To: design team
Subject: kick-off, SCARA case packing cell

Small food packers still fill cartons by hand at the end of their pouch lines. Our dealers want a SCARA case packing cell to sell them: a 600 mm four-axis arm that takes pouches from an infeed conveyor and packs them into open cartons on a second one. We plan 300 cells a year.

**Work.** Sealed pouches of 190 × 250 × 30 mm and 1 kg arrive flat, up to 25 mm off line, six a minute. Sixteen go into a carton of 400 × 300 × 270 mm outside. The arm must carry 6 kg, gripper included. A pouch in the air must stay held if power or compressed air fails.

**Fit.** The customer's lines run at 906 mm above the floor for pouches and 690 mm for cartons. The standing cell, without cabinet, fence and leads, must fit on 2.5 × 1.6 m and weigh under 260 kg.

**Site.** Dry packing room, IP20. The arm runs on 230 V and the conveyors on 400 V; servo and conveyor motors together are rated 1,060 W. Air is 6 bar.

**Safety.** ISO 12100 and ISO 10218-2 apply. Fingers must not reach a belt or chain nip. Somebody leaning on either conveyor with 300 N at belt height must not tip it.

**Dealers.** Their fitters install and repair the cell with hand tools, and must be able to set its zero positions again without jigs from us.

**Cost.** Factory cost is to be €17,000, for a dealer list price near €34,000.

**Means.** We have machining, sheet, tube, welding and assembly shops. Regular suppliers cover forging, casting, moulding, extrusion, stamping, springs, gears, finishing, electronics and catalogue drives.

---

**What sixteen pouches ask for**

With 4 mm walls the carton is 392 × 292 × 266 mm inside. Two stacks of eight fit: 2 × 190 = 380 mm long and 8 × 30 = 240 mm high. Six a minute leaves 10 s per pouch, and I allow 1.5 s for the swing. Gripper and pouch should weigh about 3 kg, but I size the drives for 6 kg.

**Where the arm stands**

An arm hung from a portal needs posts outside both conveyors, about 1.3 m apart, and closes off the space above them. I stand it on a column in the 369 mm gap between the conveyors' sides. The pick lies 532 mm from the shoulder and the farther place 546 mm, inside the 600 mm reach.

One base plate under everything would fix all positions. At 1.9 × 1.35 m and 10 mm thick it weighs 1.9 × 1.35 × 79 = 203 kg, most of the allowance. Separate frames of thin tube and folded sheet win.

The column is 100 mm square with 4 mm walls and 905.5 mm long. A 100 N side force at its top bends it 100 × 905.5³ / (3 × 193,000 × 2.36 × 10⁶) = 0.05 mm.

**Giving a loose pouch one place**

A camera could find pouches on the moving belt, but I would rather keep its cost out of the €17,000. A tray with a fixed end wall does the same job with sheet metal. Its chute slopes 15.5°, so a pouch sticks once friction passes tan 15.5° = 0.28. A 180 N, 50 Hz vibration motor therefore walks it on, with the tray on four rubber mounts.

Two guides narrow from 326 to 264 mm and leave the pouch 7 mm of play each way. The gripper tolerates 15 mm in that direction. A bracket ties the tray frame to the conveyor, which keeps the chute's gap.

**A grip that survives a failure**

Jaws need room beside the pouch, and the carton leaves only 12 mm in all along its length and 21 mm a side across it. Cups work from above. Four 60 mm lips on 120 × 160 mm centres cover 180 × 220 mm, inside the pouch's outline. I estimate 27 N or more a cup, still to be tested.

Each of two ejectors serves two cups. Supply and suction valves are normally open, so they stand open without power. Non-return valves keep the vacuum if air fails.

**Torque at each axis**

The swing from tray to carton turns the shoulder 154°. In 1.5 s that needs 4 × 2.69 / 1.5² = 4.8 rad/s² and peaks at 3.6 rad/s.

- Shoulder: with 6 kg at 0.6 m and the estimated arm masses, inertia is about 4 kg m² without the motor's rotor, so 19 N m. A 400 W motor gives 1.27 × 81 × 0.7 = 72 N m. The amplifier limits the peak to the reducer's 178 N m.
- Elbow: just before mid-swing the shoulder's speed asks for 3.6² × (6 × 0.325 × 0.275 + 8 × 0.325 × 0.13) × 0.79 = 9 N m, taking the outer arm as 8 kg centred 0.13 m out. The shoulder's acceleration adds about 1.2 kg m² × 4.8 rad/s² = 6 N m. The 200 W motor gives 0.64 × 51 × 0.7 = 23 N m.
- Lift: load and shaft weigh about 6.7 × 9.81 = 66 N. A 100 W motor, a 30:40 belt and a 20 mm lead give 108 N. The brake holds 0.6 × 4/3 × 2π / 0.02 = 251 N.
- Roll: a 3 kg plate of pouch size needs 0.14 N m for half a turn in 1.5 s. Another 100 W motor through 14.4:1 gives 3.7 N m.

Strain wave reducers with built-in crossed roller bearings save separate joint bearings. At full reach the shoulder's bearing carries a tilting moment of about 76 N m. Lift and roll share one ball screw spline with two turning nuts, so both motors stay in the outer arm. Only these two have brakes; shoulder and elbow move level.

**A lift shorter than the carton**

Raised, the cup lips stand at 1,010 mm, so a carried pouch clears the 960 mm rim by 20 mm. Reaching the carton's floor needs 286 mm of stroke, and a shaft standing 86 mm higher over the arm. I choose 200 mm, so the first three layers fall 86, 56 and 26 mm, plus whatever the bellows have drawn up. That stays open: drop tests must show that the pouches survive and lie flat, or the stroke has to grow toward 286 mm.

**Cartons that stand still**

Belt friction alone doesn't stop a carton in one place. It runs against a finger, and a second 12 mm cylinder clamps it against the near rails with π/4 × 12² × 0.6 = 68 N. At the outfeed a full carton drags with about 16 × 9.81 × 0.5 = 78 N. That stop has a 20 mm cylinder with guides for 100 N. The blow as the carton arrives comes on top; it is still to be worked out, and may call for a damper.

The gear motor sits on a shelf under the belt and drives the roller by chain, which keeps it inside the conveyor's width.

**Castings, sheet and two mouldings**

An inner arm milled from solid starts as a 7.7 kg block (442 × 122 × 53 mm) and ends near 3 kg. At 300 a year, sand-cast A356 is the better use of money. Base and both arms have 1° of draft or more, and about 2 mm of stock on machined faces. The outer arm's two covers are moulded in ABS with 2.5 mm walls.

Frames, beds and guards are 304 tube and sheet, sawn or laser cut, folded and welded. Four pulleys and the J3 motor pulley with its brake stub are turned from toothed bar, which needs no tooth cutting. Motors, reducers, idler rollers, cylinders and the pinion are bought.

**Leads and hoses**

The motor shafts fill the reducers' centres, so leads can't pass through them. A 30 mm conduit loops from the base to a panel on the elbow axis, where elbow motion mostly twists it. The air hose and a spiral signal lead follow the loop to the gripper. With them fitted, the controller keeps the roll between 0 and 75°, which is enough because the arm's own swing makes most of the pouch's half turn.

Motor power has one plug at the base; encoder signals and 24 V share the other.

**Leaning and fingers**

A 300 N lean at 906 mm puts 272 N m on the pouch conveyor. Its own 35 kg resists with only 35 × 9.81 × 0.156 = 54 N m. A brace bolts it to the column, and the two feet at its infeed end are anchored. The carton conveyor's drive and cylinders put its centre of mass about 0.03 m toward their side. On plain feet its 105 kg would resist with 105 × 9.81 × (0.246 − 0.03) = 222 N m. That holds a lean at belt height, 207 N m, but not one on the upper rails at 837 mm, which makes 300 × 0.837 = 251 N m. Its four corner feet are therefore anchored too. Even without the conveyor's weight, the two on one side would share only 251 / 0.492 = 510 N.

Plates shut the roller nips from the side, 2 mm from the pouch conveyor's rollers. The chain runs in a casing, and the gearbox's 110 mm output flange covers the casing's shaft slot.

The hard stops can give way, so the fence has to clear the arm's full circle. The quill reaches 0.6 m; a pouch's corners stand out 0.16 m from it and the gripper's hoses 0.23 m. The installation instructions therefore put the fence at least 0.9 m from the shoulder's axis. Hands can reach through a mesh, so they also ask for the distance that ISO 13857 sets for its openings, counted from the hoses' circle of 0.6 + 0.23 = 0.83 m.

**Building and repair**

The shoulder and elbow motors get their flanges and wave generators on the bench. The elbow's reducer follows there; the shoulder's goes on once its flange is screwed into the base. The base with its rear panel, the inner arm and the outer arm then go together upward, followed by the user panel and the cover. The pouch conveyor is levelled, braced and anchored before the tray is tied to it. The carton conveyor comes last and is anchored once it is level.

Zero marks at shoulder and elbow, the lower lift buffer and the shaft's flat replace setting jigs. The elbow motor comes out upward. The shoulder motor needs the arm lifted off, and the second roll belt needs the shaft and the screw nut's bracket taken out.

**Check against the brief**

- Sixteen pouches per carton: met on size.
- Pouches 25 mm off line: the guides' mouth allows 38 mm; feeding to be tested.
- Six a minute: to be tested. The tray sets the pace, at an estimated 3 to 5.5 s plus 1.2 s of run-on.
- Reach 600 mm: met, 325 + 275.
- 6 kg: to be tested. Motor torque and lift force suffice; bearing moments are still to be checked against the suppliers' limits.
- Grip after a failure: to be tested.
- Line heights 906 and 690 mm: met, with axis, roller radius and belt adding up to 874 + 30 + 2 and 658 + 30 + 2.
- Floor space: met, 2.2 × 1.4 m against 2.5 × 1.6 m.
- Mass: 208 kg estimated, perhaps 236 kg with all guards and cylinders. The limit is 260 kg, and 24 kg is too little to spare on a guess, so this isn't shown yet: all pieces must be summed before release, and the first cell will be weighed.
- Supplies: met, with 230 V for the arm, 400 V for the conveyors and 6 bar; the motors add up to 400 + 200 + 100 + 100 + 80 + 180 = 1,060 W.
- IP20 and finger access: to be tested.
- ISO 12100 and ISO 10218-2: to be assessed on the whole installation, with the fence and cabinet that this design leaves out.
- Leaning: to be tested. The carton conveyor depends on its anchors, and the pouch conveyor on its brace and anchors.
- Hand-tool repair and zeroing: to be tested with a dealer.
- Cost: not costed; the parts list must be priced against the €17,000 before release. The tray, castings, toothed bar and catalogue drives serve it.

Weak spots: the drop of the first layers; hard stops that suit jogging, not a full-speed crash; and an outfeed stop that is too small for cartons over 20 kg.

design.py (build123d, millimetres) builds the pieces and their assembly, and ends with product, the parts list, where each made piece names the folder of its shop programs. Its other words: bodies: what moves as one, the first standing still; joins: how the copies of a body hold; joints: a tree, each at 0 in the pose drawn; after: joints that move first; couples: gears, screws, belts and cables; cables: drawn only; order: each copy with the way it comes from, and how far; show: about six seconds of the product at work; stands: false if it is held, hung or bolted down; mounted: what a wall, door or bench holds; yearly: how many are made in a year; spec: the ratings, loads, sizes and flows of such a product; drives: what moves each axis; tools: tool points with their payload; unit: two parts of one bought reducer or screw. Part 1 of 6:

FILE: design.py
"""SCARA case packing cell: a 600 mm four-axis arm on its pedestal, with cup gripper, tray station and two conveyors."""
import math
from functools import cache

from build123d import *


def circle(pcd, count, start=0, centre=(0, 0)):
    """Evenly spaced places on a bolt circle."""
    turns = [math.radians(start + 360 * k / count) for k in range(count)]
    return [(centre[0] + pcd / 2 * math.cos(a), centre[1] + pcd / 2 * math.sin(a)) for a in turns]


def grid(xs, ys):
    return [(x, y) for x in xs for y in ys]


def both(size):
    return (-size, size)


def belt_centres(length, pitch, teeth):
    """Centre distance of two pulleys under a stock belt."""
    free = length - pitch * sum(teeth) / 2
    return (free + math.sqrt(free**2 - 2 * (pitch * (teeth[1] - teeth[0]) / math.pi) ** 2)) / 4


def stop_places(radius, limit, reach, centre=(0, 0)):
    """Two buffers that a lug on the same radius meets at plus and minus limit; reach is the sum of their radii."""
    a = math.radians(limit) + 2 * math.asin(reach / 2 / radius)
    return [(centre[0] + radius * math.cos(a), y) for y in both(radius * math.sin(a))]


# ---- Threads and fits
PITCH = {3: 0.5, 4: 0.7, 5: 0.8, 6: 1, 8: 1.25, 10: 1.5, 12: 1.75}
CLEAR = {3: 3.4, 4: 4.5, 5: 5.5, 6: 6.6, 8: 9, 10: 11, 12: 13.5}
G18, G38 = (9.728, 0.907), (16.662, 1.337)  # pipe threads G1/8 and G3/8: diameter, pitch
PILOT_PLAY, LEAD_IN = 0.04, 0.5
STOCK, DRAFT = 2, 1  # machining stock and draft of the sand castings
SEAL_CORD, SEAL_GROOVE, SEAL_DEPTH = 1.5, 2, 1.15
MIDDLE = [(0, 0)]
WELD_NUT = {5: (10, 4, 0.7), 6: (11, 5, 0.75)}  # DIN 929: across flats, whole height, height of the centring collar
WELD_COLLAR = {5: 7, 6: 8}
WELD_HOLE = {d: collar + 0.1 for d, collar in WELD_COLLAR.items()}  # the middle of H13

# ---- Earth points, each with a screw of its own on bare metal
BASE_EARTH, ARM_EARTH, SEAT_EARTH, CASE_EARTH = (-136, 0), (0, 42), (-70, 960), (570, 210)
LUG_T, LUG_REACH = 0.8, 14

INNER_LENGTH, OUTER_LENGTH, STROKE = 325, 275, 200
J1_RANGE, J2_RANGE, J4_RANGE = 132, 150, 360
J1_STOP, J2_STOP, OVERRUN_UP, OVERRUN_DOWN = J1_RANGE + 2, J2_RANGE + 4.2, 5, 10
J1_POSE, J2_POSE = -67.5, 92.5
SEAT_Z, INNER_Z, OUTER_Z = 1035, 183, 250  # mounting face over the floor; undersides of the arms over that face

# ---- Servo motors, with the usual 60 and 40 mm flanges
SERVO_60 = dict(side=60, pilot=50, pilot_h=3, pcd=70, screws=4, screw=5, ear=8, shaft=14, reach=30)
SERVO_40 = dict(side=40, pilot=30, pilot_h=2.5, pcd=46, screws=2, screw=4, ear=7, shaft=8, reach=25)
J1_MOTOR_L, J2_MOTOR_L, J3_MOTOR_L, J4_MOTOR_L = 95, 75, 65, 96
PLUG_H, PLUG_Y, SHAFT_FLAT = 10, 7, 0.5
J1_PLUGS, J2_PLUGS, J3_PLUGS, J4_PLUGS = 73, 63, 35, 86  # behind the mounting face

# ---- Hat-type strain wave reducers, sizes 25 and 20, with z = 0 on the hat's face
J1_GEAR = dict(od=110, ring=27, spline=85, height=41, cup=63, screw=4, fixed=circle(102, 12, 15), output=circle(77, 16), hat_seal=82, spigot=(72, 78), seal=66, ratio=80)
J2_GEAR = dict(od=90, ring=22, spline=70, height=34, cup=51, screw=3, fixed=circle(84, 12, 15), output=circle(62, 16), hat_seal=70, spigot=(60, 66), seal=53, ratio=50)
FLANGE_D, FLANGE_T, FLANGE_BORE, FLANGE_SPIGOT, FLANGE_SINK = 110, 14, 40, 2, 5
HAT_SPIGOT_H, MOTOR_SEAL = 1, 53  # the ring that centres a hat on its motor; O-ring round a motor's pilot
MOTOR_HOLES_60, MOTOR_HOLES_40 = circle(SERVO_60["pcd"], 4, 45), circle(SERVO_40["pcd"], 2, 45)
MOTOR_THREAD, J2_CORE_RUN = 9.3, 2  # depth; at J2 the core holes end under the hat's O-ring groove, and run only two pitches past the tap's tip
J1_FLANGE_HOLES, J2_FLANGE_HOLES = circle(98, 12), circle(100, 4, 45)
WASHER_D, WASHER_T, WASHER_HOLES = 28, 3, circle(21, 3, 60)
WASHER_Z = SERVO_60["reach"] - FLANGE_T

# ---- Base: origin on the shoulder axis, in the mounting face
BASE_REAR, BASE_FRONT, BASE_HALF, BASE_H, BASE_WALL = -155, 53, 62, 174, 6
FOOT_X, FOOT_HALF, FOOT_T, FOOT_LAND = (-130, 58), 88, 12, 65
FOOT_HOLES = grid((-115, 45), both(75))
DOWEL_D, DOWELS, DOWEL_SLOT = 6, [(25, 75), (-95, 75)], 5
FACET = [(-42, BASE_HALF, BASE_H), (15, BASE_HALF, FOOT_T), (BASE_FRONT, 37, BASE_H)]
HEAD_D, HEAD_Z, NECK_D, NECK_Z = 126, 150, 98, 132
J1_SEAT_Z, LEDGE_Z, LEDGE_BORE = 152, 140, 86
J1_SEAT_D = FLANGE_D + 0.08  # too wide for the boring head, so milled with more play
J1_HAT_Z = J1_SEAT_Z + FLANGE_T
WINDOW_HALF, WINDOW_Z = 44, (26, 154)
REAR_T, REAR_HALF, REAR_Z = 2, 56, 90
REAR_H, REAR_HOLES = 152, grid(both(50), both(70))
CONDUIT_X, CONDUIT_D, CONDUIT_THREAD, FITTING_D, FITTING_HEX, FITTING_H = -123, 30, 40, 44, (46, 6), 38  # with a stop buffer crushed flat, the inner arm still clears the fitting by 3
POWER_SOCKET, SIGNAL_SOCKET = ((-22, -39), 28), ((-22, 4), 20)  # place on the rear panel, hole
REAR_DSUB, REAR_AIR = (-20, 29), grid(both(9), (48,))
BATTERY_BOARD, BATTERY_AT, BATTERY_HOLES = (36, 96), (23, -10), grid(both(14), both(44))
CELL_AT, CELL_PEGS = (0, -8), [(6, 23.25), (-6, -23.25)]  # holder for an AA cell
BOARD_T, BATTERY_STANDOFF, STANDOFF_D = 1.6, 8, 4.2
STOP_R, STOP_BOLT, BUFFER_D = 75, 8, 20
J1_STOPS = stop_places(STOP_R, J1_STOP, (BUFFER_D + 13) / 2)
RATING_PLATE, RATING_PLATE_AT = (96, 66, 1), (-98, 135)
# Shoulder and elbow are zeroed where their marks line up, the lift against its lower buffer and the roll by the quill's flat
MARK_W, MARK_DEPTH, BASE_MARK = 2, 1, grid((-72, -59), (0,))

# ---- Inner arm: origin on the shoulder axis, in its underside
INNER_H, SHOULDER_R, ELBOW_R, INNER_WALL, INNER_WEB, RIB_T = 53, 61, 56, 6, 6, 5
INNER_PARTING, HOOD_D, HOOD_H, HUB_WEB, HUB_POCKET = 49, 114, 16, 12, 90
J1_OUT_Z = J1_HAT_Z + J1_GEAR["height"] - INNER_Z
J2_HAT_Z = 13  # in the outer arm
J2_OUT_Z = OUTER_Z + J2_HAT_Z - J2_GEAR["height"] - INNER_Z
CAP_D, CAP_T, CAP_HOLES = 106, 2, circle(97, 4, 45)
CROSS_RIBS = [(135, 1), (195, -1)]  # place and side
LUG_D, LUG_H = 16, 12
J2_STOPS = stop_places(STOP_R, J2_STOP, (BUFFER_D + LUG_D) / 2, (INNER_LENGTH, 0))
ZERO_Y = 5
SHOULDER_MARK, ELBOW_MARK = grid((-63, -55), (0,)), grid((262, 275), (ZERO_Y,))

# ---- Outer arm: origin on the elbow axis, in its underside
REAR_R, NOSE_R, KNEE_X, TAIL_X, RIM_Z, OUTER_WALL, OUTER_FLOOR = 66, 55, 60, 63, 55, 5, 6
GROOVE_W, GROOVE_DEPTH, ZERO_PLATE = 28, 3, (12, 46, 1.5)
NOSE = (OUTER_LENGTH, 0)
J2_SEAT_Z, J2_ROOM = J2_HAT_Z + FLANGE_SPIGOT, 112
J2_MOTOR_Z = J2_HAT_Z + FLANGE_T
BELLY_D, BELLY_Z, SPLINE_SEAT_Z, PULLEY_ROOM = 79, -12, 3, 76
PAD_Z, PAD_Y, PAD_STEP, PAD_D, PAD_TRACK = 48, 44, 14, 13, 16
COVER_SCREWS = [(-23, y) for y in both(56)]
BRACKET_HOLES = [*grid((-22,), both(43)), *grid((28,), both(33))]  # from the quill's axis
BRACKET_DOWELS, BRACKET_DOWEL, BRACKET_SLOT = grid((-11,), both(43)), (5, 16), 1  # in a hole and a slot, they put the screw nut in line with the spline nut
NUT_COVER_HOLES = circle(71, 3)
GATE_X, GATE_RELIEF = 40, (6, 12, 1)  # a pocket in the rim takes the vestige of the cover's gate: width, travel and depth

# ---- Ball screw spline 20 x 20 and its belts; heights in the outer arm
SHAFT_D, SHAFT_BORE, LEAD, SHAFT_Z = 20, 14, 20, (-98, 345)  # tool end: 20 h7, 1 mm flat, 3 mm conical seat
TOOL_FLAT_Z = 15
NUT_D, NUT_RING_D, NUT_FLANGE_D, NUT_FLANGE_T, NUT_RING_H, NUT_PROUD = 39, 56, 72, 6, 28, 12.5
SPLINE_NUT_L, SCREW_NUT_L, NUT_RECESS = 64.5, 49.5, 1.5
RING_HOLES, NUT_HOLES = circle(64, 6, 30), circle(31, 4, 45)
BRACKET_Z, BRACKET_R, BRACKET_REAR, BRACKET_HALF, NOSE_SCREW = (RIM_Z, 70), 49, -43, 50.4, (-35, 63)
J3_PITCH, J3_TEETH, J3_BELT, J3_BELT_W = 5, (30, 40), 565, 15
J4_PITCH, J4_TEETH, J4_BELTS, J4_BELT_W = 3, ((20, 72), (18, 72)), (264, 312), (9, 15)
PULLEY_BORE, GUIDE_T, GUIDE_PRESS = 21, 1.5, 0.09
PITCH_LINE, BELT_BACK = {3: 0.38, 5: 0.57}, {3: 1.2, 5: 1.7}
BELT_GROOVE = {3: (1.14, 0.85, 0.3), 5: (2.2, 1.55, 0.4)}  # for 3GT and HTD 5M belts: depth, radius of the root and of the tips
J3_GUIDE, J4_GUIDE = (52, 38), (72, 60)  # belt flanges: outside, bore
J3_X = OUTER_LENGTH - belt_centres(J3_BELT, J3_PITCH, J3_TEETH)
COUNTER_X = OUTER_LENGTH - belt_centres(J4_BELTS[1], J4_PITCH, J4_TEETH[1])
J4_X = COUNTER_X - belt_centres(J4_BELTS[0], J4_PITCH, J4_TEETH[0])
PLATE_T, PLATE_L, PLATE_HALF, PLATE_SLIDE = 5, 42, 51, 4
PLATE_SLOTS = grid(both(PAD_STEP), both(PAD_Y))
PADS = [(x + dx, y) for x in (J3_X, J4_X, COUNTER_X) for dx, y in PLATE_SLOTS]
SPLINE_FACE_Z, SCREW_FACE_Z = SPLINE_SEAT_Z + NUT_PROUD, BRACKET_Z[1] + NUT_PROUD
COUNTER_PULLEY_H, SPLINE_PULLEY_H = (width + 2 * GUIDE_T + 1 for width in J4_BELT_W)
J3_PULLEY_H, J3_DRIVER_H, J4_DRIVER_H, SPLINE_WEB, SPLINE_POCKET = 18, 20, 19, 13, 42
J4_PULLEY_Z, J3_PULLEY_Z = SPLINE_FACE_Z - NUT_RECESS, SCREW_FACE_Z - NUT_RECESS
COUNTER_PULLEY_Z, COUNTER_HUB_D, COUNTER_COLLAR = 33.5, 13.5, 2
PINION_BORE, PINION_H, PINION_BOSS = 8, 23.5, (16, 7)
PINION_Z, SET_ANGLES = COUNTER_PULLEY_Z - COUNTER_COLLAR - PINION_H, (0, 90)  # a hub's two set screws, each on a flat
COUNTER_D, BEARING_OD, BEARING_W = 10, 22, 6  # ball bearing 6900
HOUSING_D, HOUSING_H, HOUSING_T, HOUSING_LIP, KEEPER_HOLES = 36, 27, 6, 2, circle(28, 2, 90)
BEARING_Z = (PAD_Z + HOUSING_LIP, PAD_Z + HOUSING_H - BEARING_W)
SLEEVE_L = BEARING_Z[1] - BEARING_Z[0] - BEARING_W
JOURNAL_L, KEY_AT = BEARING_Z[1] + BEARING_W - COUNTER_PULLEY_Z - 0.5, 7
COUNTER_KEY = (3, 10, 1.8)  # DIN 6885: width, length, depth in the shaft
J3_MOTOR_Z, J4_MOTOR_Z, SPACER_D = 74, PAD_Z + PLATE_T, 12
J3_DRIVER_Z, J4_DRIVER_Z = J3_MOTOR_Z + PLATE_T + 1, J4_MOTOR_Z - SERVO_40["reach"]
J3_SET_Z, J4_SET_Z, STUB_D, STUB_H, STUB_SHOULDER = 10, 3.8, 10, 13, (14, 0.7)
BRAKE_HUB_Z, BRAKE_POST_H, BRAKE_POST_AF, BRAKE_D, BRAKE_H, BRAKE_SET_Z = J3_DRIVER_Z + J3_DRIVER_H + STUB_SHOULDER[1], 28, 8, 44, 18, 3
BRAKE_HOLES, BRAKE_STUD = [(-33, 0), *grid((0,), both(33))], (4, 5.5, 1)  # stud: thread, length, relief
LEAD_TIE_Z, LEAD_TIE_SPAN = 103.5, 9  # the J3 leads are tied behind the rear brake post, clear of the pulley
COLLAR_D, COLLAR_H, SLIT, COLLAR_SCREW, COLLAR_SCREW_X, COLLAR_SEAT = 38, 10, 1.5, (4, 8), 14, 5  # screw: thread, notch
QUILL_BUFFER_D, LOWER_BUFFER_H, BUFFER_SPIGOT = 34, 4, (23, 6)
LOWER_COLLAR_Z = SPLINE_FACE_Z - SPLINE_NUT_L - OVERRUN_UP - LOWER_BUFFER_H - COLLAR_H
UPPER_BUFFER_H = SHAFT_Z[1] - COLLAR_H - STROKE - OVERRUN_DOWN - J3_PULLEY_Z - J3_PULLEY_H

# ---- Covers of the outer arm
COVER_WALL, COVER_DRAFT, COVER_STEP, COVER_TOP, COVER_EDGE, COVER_BLEND = 2.5, 1.5, 2, 186, 9, 2
ROOF = [(-70, 183), (-5, 183), (23, 178), (53, 170.5), (335, 95)]  # a flat, then tangent arcs
HUMP_X, HUMP_HALF, HUMP_CREST, HUMP_FOOT, HUMP_EDGE = (-55, 232), 41, 98, (237, 118), 5
TURRET_D, TURRET_TOP, FLUTE_D, FLUTE_FLOOR, COVER_PAD = 53, 163, 10, 59, (10, 50.6)
NOSE_SEAT_Y = 53.4
COVER_CORNER, PAD_RAMP = COVER_WALL / 2, 3  # radius of the inside corners of both covers; the pads behind the nose screws run out at 1 in 3
PANEL_X, PANEL_HALF, PANEL_T, PANEL_R = (-46, 94), 29, 3, 10
PANEL_POSTS, PANEL_POST_AF, PANEL_STUD = grid(both(36.5), both(19)), 10, (5, 10, 1.5)  # between the J2 motor and the rim of its flange's spigot
PANEL_POST_H = COVER_TOP - PANEL_T - J2_MOTOR_Z
LAMP_AT, BUTTON_AT, PANEL_DSUB, PANEL_AIR = (38, -7), (38, 7), (60, 0), grid((83,), both(10))
DSUB_HOLE, DSUB_SHELL, DSUB_SCREWS, DSUB_SCREW_HOLE = (29, 11.6), (27.5, 10.7), grid(both(16.65), (0,)), 3.2  # D-sub 15, IEC 60807 shell DA
AIR_THREAD, CLAMP_INSERT_Z = 12, (-14, -2)
LANES = list(zip([*circle(19, 8, 22.5), (-2.8, 0), (2.8, 0), (0, 4.9)], (4, 4, 4, 4, 5, 4, 5, 5, 4, 5, 2.5)))  # place and size of the cables in the conduit's fittings
BRAKE_BOARD, BRAKE_BOARD_AT, BRAKE_BOARD_HOLES, BRAKE_STANDOFF = (30, 56), (60, 0), grid(both(10.5), both(23.5)), 25
PAN_R, PAN_TAIL, PAN_DRAFT, CONE_D, CONE_Z = 46, (72, 26), 12, (62, 54), -41
PAN_GAP = 0.8  # the pan seats on the milled belly; its rim, with the vestige of its gate, clears the cast underside

# ---- Gripper: origin in the end of the quill
CLAMP_D, CLAMP_GRIP, HUB_Z, HUB_FLANGE_D, HUB_FLANGE_T, HUB_SPIGOT = 42, 30, -20, 66, 8, (24, 3)
HUB_HOLES, CLAMP_SCREW, CLAMP_SCREW_X, CLAMP_SCREW_Z, CLAMP_SEAT = circle(54, 4, 45), (5, 10), 15, (10, 22.5), 7
RELIEF_Z, RELIEF_W, CLAMP_SLIT = 1.5, 2, 3
CARRIER, CARRIER_T, CARRIER_WINDOW = (150, 190), 8, (22, 76, 47)
CUPS, CUP_TRAVEL = grid(both(60), both(80)), 16  # the stems can be set inward in slots, to suit the pouch
STEM_D, STEM_BORE, STEM_PITCH, STEM_Z, STEM_THREADS = 14, 8, 1.5, (-83, 13), (16, 56)
ADAPTER_AF, ADAPTER_D, ADAPTER_H, ADAPTER_HEX, STEM_IN = 24, 22, 33, 10, 12
ADAPTER_Z = STEM_Z[0] + STEM_IN - ADAPTER_H
CUP_NUT_H, BELLOWS_D, BELLOWS_H, LIP_D, LIP_H = 9, 48, 48, 60, 16
EJECTOR, EJECTOR_Y, EJECTOR_HOLES, SUPPLY_Y = (48, 38, 33), 71, grid(both(15), (0,)), 60
FITTING_RISE, FITTING_ARM, HOSE_D, FEED_D = 19, 18, 6, 8
SPLITTER_AT, UNION_AT, UNION_WAY, UNION_L = (128, -25, 22), (196, 24, -32), (0.75, 0.3, -0.55), 32
EJECTOR_HEAD = (24, 16, 10)  # its valves and vacuum switch
# A stay carries the supply tee and the end of the air feed, and a screwed tee the end of the spiral lead, so that their pull goes into the plate
STAY_W, STAY_T, STAY_X, STAY_Z, FEED_TIE_Z = (26, 12), 3, (58, 80), (0, 58), 52
STAY_SCREW_X, STAY_SCREW_Y, SPLITTER_EYE_X, SPLITTER_EYE_Z = 66.5, 7, (-7, 5), -9.5
SIGNAL_TEE, SIGNAL_TRUNK = (14, 40, 12), 20
POUCH = (190, 250, 30)  # the size that tray and carton are made for; it clears the carton's rim by 20 with the bellows at full length

# ---- Pedestal
PEDESTAL_X, SOLE, SOLE_T, ANCHORS = -33, (270, 240), 10, grid(both(106), both(88))
COLUMN, COLUMN_WALL, GUSSET_H, GUSSET_T, GUSSET_L = 100, 4, 110, 6, (80, 65)
SEAT_L, SEAT_W, SEAT_H, SEAT_WALL, SEAT_R, SEAT_SKIM = 216, 200, 120, 10, 16, 0.5
SEAT_BOTTOM = SEAT_Z + SEAT_SKIM - SEAT_H
DOWEL_PRESS, BUNDLE_D, BUNDLE_Z = 0.02, 13, 530  # the cables run down the column's back, under a tie
VALVE_AT, VALVE_HOLES, VALVE_PORTS = (-45, 966), grid(both(14), (0,)), both(26)

# ---- Frames and feet
TUBE_WALL, TUBE_R, PLUG_T, FOOT_STEM, FOOT_D, FOOT_H = 2, 3, 8, 12, 80, 22
TRAY_TUBE, TRAY_LEGS_X, TRAY_LEGS_Y, TRAY_LEG_Z = 30, (156, 500), (-535, -20), (73, 752)
LEG_TUBE = 40

# ---- Tray
LINE_Y, SHEET_T = -322, 2  # middle of the product belt and the tray
TRAY_X, TRAY_HALF, TRAY_Z, TRAY_H, TRAY_SLOPE = (205, 518), 168, 834, 83, 30
TRAY_FLOOR = TRAY_Z + SHEET_T
POST_X, POST_Y, POST_W, POST_T, POST_FLANGE, POST_H, POST_BOLT = (232, 448), 130, 32, 3, 36, 74, 24
# The tray rides on four rubber mounts, at about 16 Hz. The vibrator throws it up and along the flow, 2.4 g at 50 Hz, which walks a pouch to the end wall
MOUNT_D, MOUNT_L, MOUNT_THREAD, MOUNT_Z, STRAP_DROP = 25, 20, 8, 811, 37
VIBRATOR_X, VIBRATOR_DROP, VIBRATOR_D, VIBRATOR_L, THROW_ANGLE, THROW_ARM = 356, 28, 38, 160, 35, 28
VIBRATOR_FOOT, VIBRATOR_HOLES, VIBRATOR_PAD = 5, grid((30,), both(32)), (90, 6)
LEAD_D, LEAD_TIES_Z = 5, (145, 455)
CHUTE_END, CHUTE_L, CHUTE_HALF, CHUTE_SLOPE = 322, 183, 150, 15.5  # its upper edge stands 3.5 from the belt
# Two guides centre the pouch within 7: half their gap at the mouth and in the lane, where the lane starts, and their heights
LANE_HALF, LANE_X, LANE_H, LANE_LIFT = (163, POUCH[1] / 2 + 7), 325, (76, 30), 29
# Three ribs carry the chute out to its upper edge: their places across the flow, and their ends from its lower edge
CHUTE_RIBS, CHUTE_RIB_X, CHUTE_RIB_TIP = (-105, 0, 105), (-166, -20), 8
TRAY_SENSOR_Z, TRAY_SENSOR_RANGE = TRAY_FLOOR + POUCH[2] / 2, 25
# A bracket ties the tray's frame to the conveyor, which keeps the chute's gap and the pick place; its slots follow the take-up
LINK_X, LINK_FOOT_X, LINK_Z, LINK_FOOT, LINK_T, LINK_BOLTS, LINK_SLIDE = 54, (180, 218), (800, 846, 863), 58, 3, grid((192,), (22, 46)), 14

# ---- Product conveyor
BELT_X, BELT_HALF, BELT_Z, SIDE_H, SIDE_T, SIDE_FLANGE = (-1155, 145), 183, 874, 68, 3, 27
ROLLER_D, AXLE_D, ROLLER_IN, BELT_T, PRODUCT_BELT_W = 60, 20, 33, 2, 300
CROWN = 0.8  # every roller tapers by this much over its outer quarters, which tracks the belt
BELT_MID, BELT_END = sum(BELT_X) / 2, (BELT_X[1] - BELT_X[0]) / 2
BELT_LEGS, TIE_X, BRIDGE_X = 391, 485, 408  # from its middle
BELT_LEG_Y, BELT_LEG_Z, CROSS_Z, TIE_D, TIE_Z = 156, 93, 180, 16, 6
LEG_CAP, LEG_CAP_T, LEG_CAP_HOLES = (100, 48), 6, grid(both(36), (10,))
TAKE_UP, TAKE_UP_T, TAKE_UP_SLOT, TAKE_UP_HOLES = (90, 56), 10, (71, 20.4), grid((-81, -16), both(19))
SPINDLE_D, NUT_PLATE_T, JACK_L = 25, 6, 65  # a spindle's ends are AXLE_D across flats; the jack screws take up 14 mm
BED_END, BED_DROP = BELT_END - ROLLER_IN - ROLLER_D / 2 - 4, 46  # the bed ends 4 from the rollers
BELT_NIP_GUARD, BELT_NIP_IN, WELD_GAP = 150, 26, 0.4  # plates that shut each channel toward the nips, 2 from the rollers' ends: length, and depth in the channel
# A brace to the pedestal keeps the pick place under the arm, and with two bolt-down feet at the far end it takes a lean on the conveyor
BRACE_W, BRACE_T, BRACE_Z, BRACE_BOLTS, BRACE_SLIDE, FOOT_LUG = 56, 4, (786, 846, 896), grid(both(14), (808,)), 12, (32, 58)
BRIDGE_W, BRIDGE_Z, BRIDGE_BOLT_Z = 48, (-19, 88), -6
SENSOR_PLATE, SENSOR_Y, SENSOR_X, SENSOR_HOLES, SENSOR_D = (116, 60, 8), -20, 42, grid((0,), both(18)), 18
PHOTOCELL_Z = (-8, 26, 36)  # face, end of the thread, end of the gland
BELT_SENSOR_RANGE = 35

# ---- Carton conveyor
CASE_X, CASE_Y, CASE_HALF, CASE_SIDE_Z, CASE_SIDE_T = (-960, 1040), 500, 270, (520, 688), 4
CASE_ROLLER_X, CASE_Z, CASE_BELT_W, ROLLER_WALL = 975, 658, 390, 3
CASE_INSIDE = CASE_HALF - CASE_SIDE_T
CASE_LEGS_X, CASE_LEG_Z, CASE_CROSS_Z = (-860, 503, 965), (73, 600), 235
CASE_BED_X, CASE_BED_T, CASE_BED_DROP, CASE_ROW_Z = (-850, 905), 3, 84, 618
CASE_ROW = [885 - 107 * k for k in range(17)]
CASE_TIES = [*grid(CASE_ROW[5::4], (548,)), (-445, 588)]
GUARD_PANEL_Z, GUARD_PANEL_SCREWS = (255, 519), (303, 467)
NIP_GUARD, NIP_GUARD_Y, NIP_FORK = (200, 62, 3), 202, 28  # plates that shut the rollers' nips from the side
NUT_STRIP, ROLLER_L = (20, 5), CASE_BELT_W + 10
CASE_BEARING_HOLES, BEARING_FLANGE_T, BEARING_H, BEARING_REACH = grid(both(45), (0,)), 11, 25.5, 33.3  # flanged bearing UCFL 204
JOURNAL_PLUG, JOURNAL_END, DRIVE_D, DRIVE_KEY = 15, 30, 25, (8, 20, 4)  # key DIN 6885
PLUG_D, JOURNAL_RIM = 54.4, 2  # a journal's plug fits the bored tube, and its rim stops on the tube's end
JOURNAL_SEAT = CASE_INSIDE - ROLLER_L / 2 - BEARING_REACH
JOURNAL_KEY_AT = JOURNAL_SEAT / 2 + 2
TROUGH_Z, TROUGH_T, TROUGH_LIP, SHELF_RIB, SHELF_RIBS = 255, 3, 40, (10, 15), both(75)  # ribs each side of the gearbox
SHELF_Z, GEARBOX_HOLES, GEARBOX_OUT_Z = TROUGH_Z + TROUGH_T, grid(both(45), both(35)), 137
CHAIN_PITCH, CHAIN_ROLLER, CHAIN_WIDTHS, CHAIN_PLATE, CHAIN_LINKS = 12.7, 8.51, (7.75, 14.5), 11.8, 64  # roller chain ISO 606 08B-1
SPROCKET_TEETH, SPROCKET_OD, SPROCKET_T, SPROCKET_HUB, SPROCKET_Z = 15, 65.5, 7.2, 45, (6, 31)
SPROCKET_D, CHAIN_SPAN = CHAIN_PITCH / math.sin(math.pi / SPROCKET_TEETH), CHAIN_PITCH * (CHAIN_LINKS - SPROCKET_TEETH) / 2
CHAIN_RISE = math.degrees(math.asin((CASE_Z - SHELF_Z - GEARBOX_OUT_Z) / CHAIN_SPAN))
DRIVE_RUN = CHAIN_SPAN * math.cos(math.radians(CHAIN_RISE))
GEARBOX_AT = (CASE_ROLLER_X - DRIVE_RUN, 100)
GUARD_Y, GUARD_W, GUARD_T, GUARD_HOLES = 232, 64, 3, (-102, -82)  # over the chain, from the roller
GUARD_PATH = [(x, z + GUARD_T / 2) for x, z in ((-115, 0), (-65, 0), (-43, 10), (62, 10), (62, -86))]
# Baffle and casing round the chain, in plan from the roller's middle, and their heights over the shelf
BAFFLE_PATH, BAFFLE_H = [(-217, CASE_INSIDE - TROUGH_T), (-217, 195), (-189, 195)], 340
CASING_PATH, CASING_Z, CASING_GAP = [(-213, 193), (64.5, 193), (64.5, 263), (16, 263)], (17, 443), 5  # gap to the carton belt and to the gearbox
# The gearbox's output flange covers the casing's slot over the chain's whole take-up, too close for a finger: its diameter, thickness and neck, and its face
GEARBOX_FLANGE, GEARBOX_FACE = (110, 9, 70), CASING_PATH[0][1] - SHEET_T / 2 - CASING_GAP - GEARBOX_AT[1]
CASING_TONGUE, GUARD_LIP = ((-60, 40), 15), ((-40, 56), 4)  # they shut the hood's side over the carton belt: ends from the roller, and height or width
BAFFLE_TONGUE = (200, 255)  # rises under the bed, between carton belt and nut strip
CASING_FLOOR = ((BAFFLE_PATH[0][0] + SHEET_T / 2, 61), (197, 261))
CASING_SLOT, CASING_SCREWS, CASING_END_SCREW_Z = (40, 30), grid((230, 310), (-202,)), 357
RAIL_POSTS_X, RAIL_POST, RAIL_POST_Z, ROD_Z, ROD_D = (-827, 29, 457, 885), (36, 20), (632, 800), 783, 16
RAIL_X, RAIL_STEP, RAIL_H, RAIL_BACK, RAIL_FACE = (-950, 1050), 46, 16, 6, 8
RAIL_PLAY, RAIL_FLARE = 3, (100, 20)  # to each side of the carton; the rails open out at the infeed
RAIL_CARRIER, ROD_L = (25, 116, 5), 140
CARTON, CARTON_X, CARTON_WALL = (400, 300, 270), -128, 4
# The carton runs against a stop, and a clamp then pushes it onto the near rails, and the belt runs on for 0.5 s, or 156
CARTON_STOP_X, CARTON_Y = CARTON_X + CARTON[0] / 2, -RAIL_PLAY
CASE_SENSOR_X, SENSOR_BAR_W = CARTON_STOP_X - 90, 36
CASE_SENSOR_RANGE = 160
OUTFEED_STOP_X = 545  # holds the full carton until the next machine is free
# Guided air cylinders between the far rails: width, height and length of the body and of its plate, the ports for air and lead over the axis,
# and the sheet and bolts of the bracket. Clamp and stop meet only the empty carton; the outfeed stop takes the full one, on long guide rods
RAM_STROKE, RAM_GAP, RAM_VALVE = 50, 5, (12, 22, 62)  # gap between body and plate
RAM_PAD_H, RAM_PAD_T, RAM_PAD_Z = 36, 8, 650  # welded pads; the brackets unbolt so that the bed lifts out
LIGHT_RAM = dict(bore=12, body=(58, 26, 79), plate=(56, 22, 8), piston=(-72, -62), rod=6, guide=8, guide_l=79, guides=grid(both(20.5), (0,)), screw=4,
                 holes=grid(both(11.5), (8, 38)), plate_holes=grid(both(10), (0,)), ports=(19, 30), sheet=4, bolts=grid(both(18), (RAM_PAD_Z,)))
HEAVY_RAM = dict(bore=20, body=(83, 36, 87), plate=(81, 30, 10), piston=(-78, -66), rod=10, guide=14, guide_l=112, guides=grid(both(29), (0,)), screw=5,
                 holes=grid(both(16), (10, 40)), plate_holes=grid(both(14), (0,)), ports=(24, 35), sheet=5, bolts=grid(both(30), (RAM_PAD_Z,)))
CLAMP_PAD, CLAMP_SQUEEZE, STOP_FINGER, SUNK_HEAD = (160, 40, 5), 2, (40, 44, 4), 8.96  # the clamp's stroke ends 2 into the carton; head of an ISO 10642 M4
LIGHT_FACE, HEAVY_FACE = (RAM_GAP + ram["plate"][2] for ram in (LIGHT_RAM, HEAVY_RAM))
RAM_PLATE_Y = CARTON_Y + CARTON[1] / 2 + CLAMP_PAD[2] + RAM_STROKE - CLAMP_SQUEEZE  # the plates' faces, drawn in


# ================================================================ features that the pieces share
def rod(d, z0, z1, at=MIDDLE, mode=Mode.ADD):
    with Locations([(x, y, (z0 + z1) / 2) for x, y in at]):
        Cylinder(d / 2, abs(z1 - z0), mode=mode)


def bore(d, z0, z1, at=MIDDLE):
    rod(d, z0, z1, at, Mode.SUBTRACT)


def cone(d0, d1, z0, z1, at=MIDDLE, mode=Mode.ADD):
    low, high = (d0, d1) if z1 > z0 else (d1, d0)
    with Locations([(x, y, (z0 + z1) / 2) for x, y in at]):
        Cone(low / 2, high / 2, abs(z1 - z0), mode=mode)


def block(xs, ys, zs, mode=Mode.ADD):
    with Locations((sum(xs) / 2, sum(ys) / 2, sum(zs) / 2)):
        Box(*(abs(b - a) for a, b in (xs, ys, zs)), mode=mode)


def prism(sketch, z0, z1, mode=Mode.ADD):
    add([Solid.extrude(face.moved(Pos(0, 0, z0)), (0, 0, z1 - z0)) for face in sketch.faces()], mode=mode)


def hexagon(af, z0, z1, mode=Mode.ADD):
    with BuildSketch() as flats:
        RegularPolygon(af / 2, 6, major_radius=False)
    prism(flats.sketch, z0, z1, mode)


def slots(width, travel, z0, z1, at=MIDDLE, angle=0, mode=Mode.SUBTRACT):
    with BuildSketch() as outline:
        with Locations(at):
            SlotCenterToCenter(travel, width, rotation=angle)
    prism(outline.sketch, z0, z1, mode)


def slab(length, width, radius, z0, z1, at=MIDDLE, mode=Mode.ADD):
    with BuildSketch() as outline:
        with Locations(at):
            RectangleRounded(length, width, radius)
    prism(outline.sketch, z0, z1, mode)


def turned(profile, mode=Mode.ADD):
    """Revolves a closed profile of (diameter, z) about z."""
    with BuildSketch(Plane.XZ) as half:
        Polygon(*[(d / 2, z) for d, z in profile], align=None)
    add(Solid.revolve(half.sketch.face(), 360, Axis.Z), mode=mode)


def tapped(size, z, depth, at=MIDDLE, pitch=None, run=3):
    """Blind thread from the face at z; depth is negative downward. The core hole goes further by run pitches."""
    pitch = pitch or PITCH[size]
    bore(size, z, z + depth, at)
    bore(size - pitch, z, z + depth + math.copysign(run * pitch, depth), at)


def seat(d, z, depth, at=MIDDLE):
    """A bore from the face at z, with its lead-in."""
    bore(d, z, z + depth, at)
    cone(d + 2 * LEAD_IN, d, z, z + math.copysign(LEAD_IN, depth), at, Mode.SUBTRACT)


def seal_groove(inside, z, way, centre=(0, 0)):
    mean, floor = inside + SEAL_CORD, z + way * SEAL_DEPTH
    with Locations(centre):
        turned([(mean - SEAL_GROOVE, z), (mean + SEAL_GROOVE, z), (mean + SEAL_GROOVE, floor), (mean - SEAL_GROOVE, floor)], Mode.SUBTRACT)


def drafted(sketch, z0, z1, angle, edge=0):
    """The sketch at z0, narrowing toward z1, where its rim is rounded by edge."""
    bodies, parting = [], Plane((0, 0, z0), z_dir=(0, 0, z1 - z0))
    for face in sketch.faces():
        body = Solid.extrude(face.moved(Pos(0, 0, z0)), (0, 0, z1 - z0))
        body = body.draft([f for f in body.faces() if abs(f.normal_at().Z) < 0.5], parting, angle)
        bodies.append(body.fillet(edge, body.edges().filter_by_position(Axis.Z, z1 - 0.01, z1 + 0.01)) if edge else body)
    return bodies


def creases(part):
    """The edges in which two faces meet at an angle."""
    normals = {}
    for face in part.faces():
        for edge in face.edges():
            normals.setdefault(edge, []).append(face.normal_at(edge @ 0.5))
    return [edge for edge, ways in normals.items() if ways[0].get_angle(ways[-1]) > 20]


def shifted(places, centre):
    return [(x + centre[0], y + centre[1]) for x, y in places]


def arm_outline(r0, r1, length, knee=0, tail=None):
    """Two round ends and the flanks between them; with a knee the flanks run straight that far, and tail flattens the rear."""
    if knee:
        lean = math.atan2(r0, length - knee) - math.asin(r1 / math.hypot(length - knee, r0))
        start = (knee, r0)
    else:
        lean = math.asin((r0 - r1) / length)
        start = (r0 * math.sin(lean), r0 * math.cos(lean))
    end = (length + r1 * math.sin(lean), r1 * math.cos(lean))
    flip = lambda p: (p[0], -p[1])
    with BuildSketch() as outline:
        with BuildLine():
            ThreePointArc(flip(end), (length + r1, 0), end)
            Line(end, start)
            Line(flip(start), flip(end))
            if knee:
                corner = (-tail, math.sqrt(r0**2 - tail**2))
                Line(start, (0, r0))
                RadiusArc(corner, (0, r0), r0)
                Line(corner, flip(corner))
                RadiusArc((0, -r0), flip(corner), r0)
                Line((0, -r0), flip(start))
            else:
                ThreePointArc(start, (-r0, 0), flip(start))
        make_face()
        if knee:
            fillet(outline.vertices().group_by(Axis.X)[0], r0 - 45)
            fillet(outline.vertices().filter_by_position(Axis.X, knee - 0.1, knee + 0.1), r0 + 40)
    return outline.sketch


def folded(path, thickness, xs):
    """Bent sheet between the two x: path is its middle line in (y, z), and every bend has a radius of one thickness."""
    ways = [(Vector(b) - Vector(a)).normalized() for a, b in zip(path, path[1:])]
    sides = [Vector(-w.Y, w.X) for w in ways]
    mitres = [(a + b) / (1 + a.dot(b)) * (thickness / 2) for a, b in zip(sides[:1] + sides, sides + sides[-1:])]
    left, right = ([Vector(p) + m * s for p, m in zip(path, mitres)] for s in (1, -1))
    with BuildSketch(Plane.YZ.offset(xs[0])) as section:
        Polygon(*[(p.X, p.Y) for p in left + right[::-1]], align=None)
        for k in range(1, len(path) - 1):
            inner, outer = (left[k], right[k]) if ways[k - 1].cross(ways[k]).Z > 0 else (right[k], left[k])
            fillet(section.vertices().sort_by_distance(inner)[0], thickness)
            fillet(section.vertices().sort_by_distance(outer)[0], 2 * thickness)
    extrude(section.sketch, xs[1] - xs[0], dir=(1, 0, 0))


def pulley_od(pitch, teeth):
    return teeth * pitch / math.pi - 2 * PITCH_LINE[pitch]


@cache
def pulley_bar(pitch, teeth):
    """Section of a toothed pulley bar."""
    (depth, root, tip), rim = BELT_GROOVE[pitch], pulley_od(pitch, teeth) / 2
    with BuildSketch() as section:
        Circle(rim)
        with PolarLocations(rim - depth + root, teeth, 180 / teeth):
            Circle(root, mode=Mode.SUBTRACT)
        fillet([v for v in section.vertices() if abs(v.Y) > 0.01], tip)
    return section.sketch


def toothed(pitch, teeth, profile):
    """A length of pulley bar, turned to a profile whose rim clears the teeth."""
    heights = [z for _, z in profile]
    prism(pulley_bar(pitch, teeth), min(heights), max(heights))
    turned(profile, Mode.INTERSECT)


def shaft_flats(d, z0, z1):
    with Locations([Rot(0, 0, a) for a in SET_ANGLES]):
        block((d / 2 - SHAFT_FLAT, d), both(d), (z0, z1), Mode.SUBTRACT)


def zero_mark(ends, z, way):
    (x0, y), (x1, _) = ends
    slots(MARK_W, x1 - x0, z, z + way * MARK_DEPTH, [((x0 + x1) / 2, y)])


ALONG_X, ALONG_Y, FLIP = Rot(0, 90, 0), Rot(-90, 0, 0), Rot(180, 0, 0)  # turn a piece's z to +x, +y and -z
UPRIGHT = Rot(90, 0, 0)  # a flat piece's y to +z, its z to -y


# ================================================================ base
def base_facets(inset):
    """Slants both flanks in toward the head."""
    for side in both(1):
        a, b, c = (Vector(x, side * y, z) for x, y, z in FACET)
        inward = (b - a).cross(c - a).normalized()
        inward *= -side * math.copysign(1, inward.Y)
        split(bisect_by=Plane(a + inward * inset, z_dir=inward), keep=Keep.TOP)


def base_block(xs, zs, half):
    """A block that narrows to both sides of the parting at y = 0."""
    with BuildSketch() as side:
        with Locations((sum(xs) / 2, sum(zs) / 2)):
            Rectangle(xs[1] - xs[0], zs[1] - zs[0])
    return [drafted(side.sketch, 0, y, DRAFT)[0].rotate(Axis.X, 90) for y in both(half)]


@cache
def base_shell():
    """Outside of the base as cast, with stock on foot, top and rear."""
    extra = STOCK + 1
    with BuildPart() as shell:
        add(base_block((BASE_REAR - extra, BASE_FRONT), (-extra, BASE_H + extra), BASE_HALF))
        base_facets(0)
        fillet([e for e in shell.edges() if e.length > BASE_H / 2 and e.center().X > BASE_FRONT - 5 and abs(e.center().Y) > 20], 14)
        turned([(0, NECK_Z), (NECK_D, NECK_Z), (HEAD_D, HEAD_Z), (HEAD_D, BASE_H + STOCK), (0, BASE_H + STOCK)])
        add(base_block(FOOT_X, (-extra, FOOT_T + extra + 0.5), FOOT_HALF))
        fillet([e for e in shell.edges() if abs(e.center().Z - FOOT_T - extra) < 1.2 and 30 < abs(e.center().Y) <= BASE_HALF + 0.5 and e.center().X < BASE_FRONT], 2.5)
    return shell.part


@cache
def base_core():
    """The room for motor and wiring, with the core's three prints."""
    rear, half = BASE_REAR + BASE_WALL, BASE_HALF - BASE_WALL
    with BuildPart() as core:
        block((rear, BASE_FRONT - BASE_WALL), both(half), (-30, BASE_H - BASE_WALL))
        base_facets(BASE_WALL)
        fillet([e for e in core.edges() if e.length > BASE_H / 2 and abs(e.center().Z - BASE_H / 3) < 30 and (e.center().X > 40 or e.center().X < rear + 1)], 8)
        fillet(core.edges().group_by(Axis.Z)[-1], 4)
        turned([(0, LEDGE_Z), (HEAD_D - 12, LEDGE_Z), (HEAD_D, HEAD_Z), (HEAD_D, BASE_H), (0, BASE_H)], Mode.SUBTRACT)
        cone(18, 22, BASE_H - 20, BASE_H, J1_STOPS, Mode.SUBTRACT)
        block((rear - 1, FOOT_X[0]), both(BASE_HALF), (-31, BASE_WALL), Mode.SUBTRACT)
        rod(LEDGE_BORE, LEDGE_Z - 1, BASE_H)
        rod(FLANGE_D - 2 * STOCK, J1_SEAT_Z + STOCK, BASE_H + 30)
        with Locations(Pos(rear, 0, sum(WINDOW_Z) / 2) * ALONG_X):
            slab(WINDOW_Z[1] - WINDOW_Z[0], 2 * WINDOW_HALF, 10, -35, 1)
    return core.part


REAR_FACE = Location(Plane((BASE_REAR, 0, REAR_Z), x_dir=(0, 1, 0), z_dir=(1, 0, 0)))  # z into the base

@cache
def make_base():
    with BuildPart() as base:
        add(base_shell())
        add(base_core(), mode=Mode.SUBTRACT)
        block((BASE_REAR, 70), both(100), (0, BASE_H), Mode.INTERSECT)
        for side in both(1):
            block((BASE_REAR, 70), (side * FOOT_LAND, side * 100), (FOOT_T, FOOT_T + 4), Mode.SUBTRACT)
        bore(CLEAR[8], 0, FOOT_T, FOOT_HOLES)
        bore(DOWEL_D, 0, FOOT_T, DOWELS[:1])
        slots(DOWEL_D, DOWEL_SLOT, 0, FOOT_T, DOWELS[1:])
        seat(J1_SEAT_D, BASE_H, J1_SEAT_Z - BASE_H)
        tapped(4, J1_SEAT_Z, -8.5, J1_FLANGE_HOLES)
        tapped(STOP_BOLT, BASE_H, -14, J1_STOPS)
        bore(CONDUIT_THREAD + 0.5, BASE_H - BASE_WALL, BASE_H, [(CONDUIT_X, 0)])
        bore(4, 0, BASE_WALL, [BASE_EARTH])
        zero_mark(BASE_MARK, BASE_H, -1)
        with Locations(REAR_FACE):
            tapped(4, 0, 9.5, REAR_HOLES)
    return base.part


@cache
def make_rating_plate():
    with BuildPart() as plate:
        slab(*RATING_PLATE[:2], 3, 0, RATING_PLATE[2])
    return plate.part


def dsub_cutout(thickness):
    slab(*DSUB_HOLE, 1.5, 0, thickness, mode=Mode.SUBTRACT)
    slots(DSUB_SCREW_HOLE, 2 * DSUB_SCREWS[1][0], 0, thickness)


@cache
def make_rear_panel():
    with BuildPart() as panel:
        slab(2 * REAR_HALF, REAR_H, 5, 0, REAR_T)
        bore(CLEAR[4], 0, REAR_T, REAR_HOLES)
        for at, d in (POWER_SOCKET, SIGNAL_SOCKET):
            bore(d + 0.3, 0, REAR_T, [at])
        bore(AIR_THREAD + 0.3, 0, REAR_T, REAR_AIR)
        with Locations(REAR_DSUB):
            dsub_cutout(REAR_T)
        bore(STANDOFF_D, 0, REAR_T, shifted(BATTERY_HOLES, BATTERY_AT))
    return panel.part


def circuit_board(size, holes, pegs=()):
    with BuildPart() as board:
        slab(*size, 2, 0, BOARD_T)
        bore(3.2, 0, BOARD_T, holes)
        if pegs:
            bore(2.65, 0, BOARD_T, pegs)
    return board.part


@cache
def make_battery_board():
    return circuit_board(BATTERY_BOARD, BATTERY_HOLES, shifted(CELL_PEGS, CELL_AT))


@cache
def make_brake_board():
    return circuit_board(BRAKE_BOARD, BRAKE_BOARD_HOLES)


# ================================================================ motor flanges and wave generator washer
def flange_profile(gear):
    """Motor face at z = 0, reducer face at the top. The J2 motor comes out through its flange with the wave generator on it."""
    pilot, od, c = SERVO_60["pilot"], FLANGE_D - PILOT_PLAY, LEAD_IN
    inside, outside, top = gear["spigot"][0], gear["spigot"][1] - PILOT_PLAY, FLANGE_T + HAT_SPIGOT_H
    hat_ring = [(outside, FLANGE_T), (outside, top), (inside, top), (inside, FLANGE_T)]
    if gear is J1_GEAR:
        recess = SERVO_60["pilot_h"] + 0.5
        face = [(od, FLANGE_T - c), (od - 2 * c, FLANGE_T), *hat_ring, (FLANGE_BORE, FLANGE_T), (FLANGE_BORE, recess), (pilot, recess)]
    else:
        spigot, step = gear["od"] - PILOT_PLAY, FLANGE_T - FLANGE_SPIGOT
        face = [(od, step), (spigot, step), (spigot, FLANGE_T - c), (spigot - 2 * c, FLANGE_T), *hat_ring, (pilot, FLANGE_T)]
    return [(pilot + 2 * c, 0), (od - 2 * c, 0), (od, c), *face, (pilot, c)]


def motor_flange(gear, **core):
    turned(flange_profile(gear))
    tapped(SERVO_60["screw"], 0, MOTOR_THREAD, MOTOR_HOLES_60, **core)
    bore(gear["screw"], 0, FLANGE_T, gear["fixed"])
    seal_groove(gear["hat_seal"], FLANGE_T, -1)
    seal_groove(MOTOR_SEAL, 0, 1)


@cache
def make_j1_flange():
    with BuildPart() as flange:
        motor_flange(J1_GEAR)
        bore(CLEAR[4], 0, FLANGE_T, J1_FLANGE_HOLES)
        bore(8, FLANGE_T - FLANGE_SINK, FLANGE_T, J1_FLANGE_HOLES)
    return flange.part


J2_FLANGE_EARTH = (ARM_EARTH[0], -ARM_EARTH[1])  # the flange lies upside down


@cache
def make_j2_flange():
    with BuildPart() as flange:
        motor_flange(J2_GEAR, run=J2_CORE_RUN)
        bore(CLEAR[5], 0, FLANGE_T, J2_FLANGE_HOLES)
        bore(5, 0, FLANGE_T, PANEL_POSTS)
        tapped(4, 0, 8.5, [J2_FLANGE_EARTH])
    return flange.part


def sleeve_profile(d, inside, length):
    return [(inside, 0), (d, 0), (d, length), (inside, length)]


@cache
def make_wave_washer():
    with BuildPart() as washer:
        turned(sleeve_profile(WASHER_D, CLEAR[4], WASHER_T))
        bore(CLEAR[3], 0, WASHER_T, WASHER_HOLES)
    return washer.part


# ================================================================ inner arm
ELBOW = (INNER_LENGTH, 0)


@cache
def inner_arm_casting():
    """The inner arm as cast: a ribbed channel, open below, with a hub at each end."""
    outline = arm_outline(SHOULDER_R, ELBOW_R, INNER_LENGTH)
    with BuildSketch() as bays:
        add(arm_outline(SHOULDER_R - INNER_WALL - 1, ELBOW_R - INNER_WALL - 1, INNER_LENGTH))
        Circle(HOOD_D / 2 + INNER_WALL, mode=Mode.SUBTRACT)
        with Locations(ELBOW):
            Circle(CAP_D / 2 + 1, mode=Mode.SUBTRACT)
        with Locations((INNER_LENGTH / 2, 0)):
            Rectangle(INNER_LENGTH, RIB_T, mode=Mode.SUBTRACT)
        with Locations([(x, side * SHOULDER_R / 2) for x, side in CROSS_RIBS]):
            Rectangle(RIB_T, SHOULDER_R, mode=Mode.SUBTRACT)
        with Locations((STOP_R - 10, 0)):
            SlotCenterToCenter(20, 16, mode=Mode.SUBTRACT)
        fillet(bays.vertices(), 6)
    with BuildPart() as arm:
        add(drafted(outline, INNER_PARTING, INNER_H + STOCK, DRAFT))
        add(drafted(outline, INNER_PARTING, -STOCK, DRAFT))
        add(drafted(bays.sketch, -STOCK, INNER_H - INNER_WEB, 1.5 * DRAFT, 3), mode=Mode.SUBTRACT)
        cone(17, 21, INNER_H - 21, INNER_H - 2, J2_STOPS)
        for d, depth, at in ((HOOD_D, HOOD_H, MIDDLE), (J1_GEAR["spline"], J1_OUT_Z, MIDDLE), (HUB_POCKET, J2_OUT_Z - HUB_WEB, ELBOW)):
            with BuildSketch() as pocket:
                with Locations(at):
                    Circle(d / 2 - STOCK)
            add(drafted(pocket.sketch, -STOCK, depth - STOCK, 1.5 * DRAFT, 3), mode=Mode.SUBTRACT)
    return arm.part


@cache
def make_inner_arm():
    with BuildPart() as arm:
        add(inner_arm_casting())
        block((-70, INNER_LENGTH + 70), both(70), (0, INNER_H), Mode.INTERSECT)
        # shoulder: hood over the reducer, seat of the circular spline, pocket for its screws
        bore(HOOD_D, 0, HOOD_H)
        seat(J1_GEAR["spline"], HOOD_H, J1_OUT_Z - HOOD_H)
        seal_groove(J1_GEAR["seal"], J1_OUT_Z, 1)
        bore(CLEAR[4], J1_OUT_Z, INNER_H, J1_GEAR["output"])
        bore(HUB_POCKET, J1_OUT_Z + HUB_WEB, INNER_H)
        bore(CAP_D, INNER_H - CAP_T, INNER_H)
        tapped(3, INNER_H - CAP_T, -7, CAP_HOLES)
        tapped(STOP_BOLT, 0, 14, [(STOP_R, 0)])
        # elbow: the same, upside down
        with Locations(ELBOW):
            seat(J2_GEAR["spline"], INNER_H, J2_OUT_Z - INNER_H)
            seal_groove(J2_GEAR["seal"], J2_OUT_Z, -1)
            bore(CLEAR[3], 0, J2_OUT_Z, J2_GEAR["output"])
            bore(HUB_POCKET, 0, J2_OUT_Z - HUB_WEB)
            bore(CAP_D, 0, CAP_T)
            tapped(3, CAP_T, 7, CAP_HOLES)
        tapped(STOP_BOLT, INNER_H, -14, J2_STOPS)
        zero_mark(SHOULDER_MARK, 0, 1)
        zero_mark(ELBOW_MARK, INNER_H, -1)
    return arm.part


@cache
def make_arm_cap():
    with BuildPart() as cap:
        rod(CAP_D - 0.6, 0, CAP_T)
        bore(CLEAR[3], 0, CAP_T, CAP_HOLES)
    return cap.part


# ================================================================ outer arm
def outer_outline(inset):
    return arm_outline(REAR_R - inset, NOSE_R - inset, OUTER_LENGTH, KNEE_X, TAIL_X - inset)


def rear_groove(inset, z0, angle, wall=0):
    """The shallow groove down the back of outer arm and cover."""
    with BuildSketch() as groove:
        with Locations((-TAIL_X + inset + GROOVE_DEPTH - 20, 0)):
            Rectangle(40 + 2 * wall, GROOVE_W + 2 * wall)
    with BuildPart() as room:
        add(drafted(groove.sketch, z0, COVER_TOP + 10, -angle))
        fillet(room.edges().sort_by(SortBy.LENGTH)[-4:], 2.5 + wall)
    return room.part
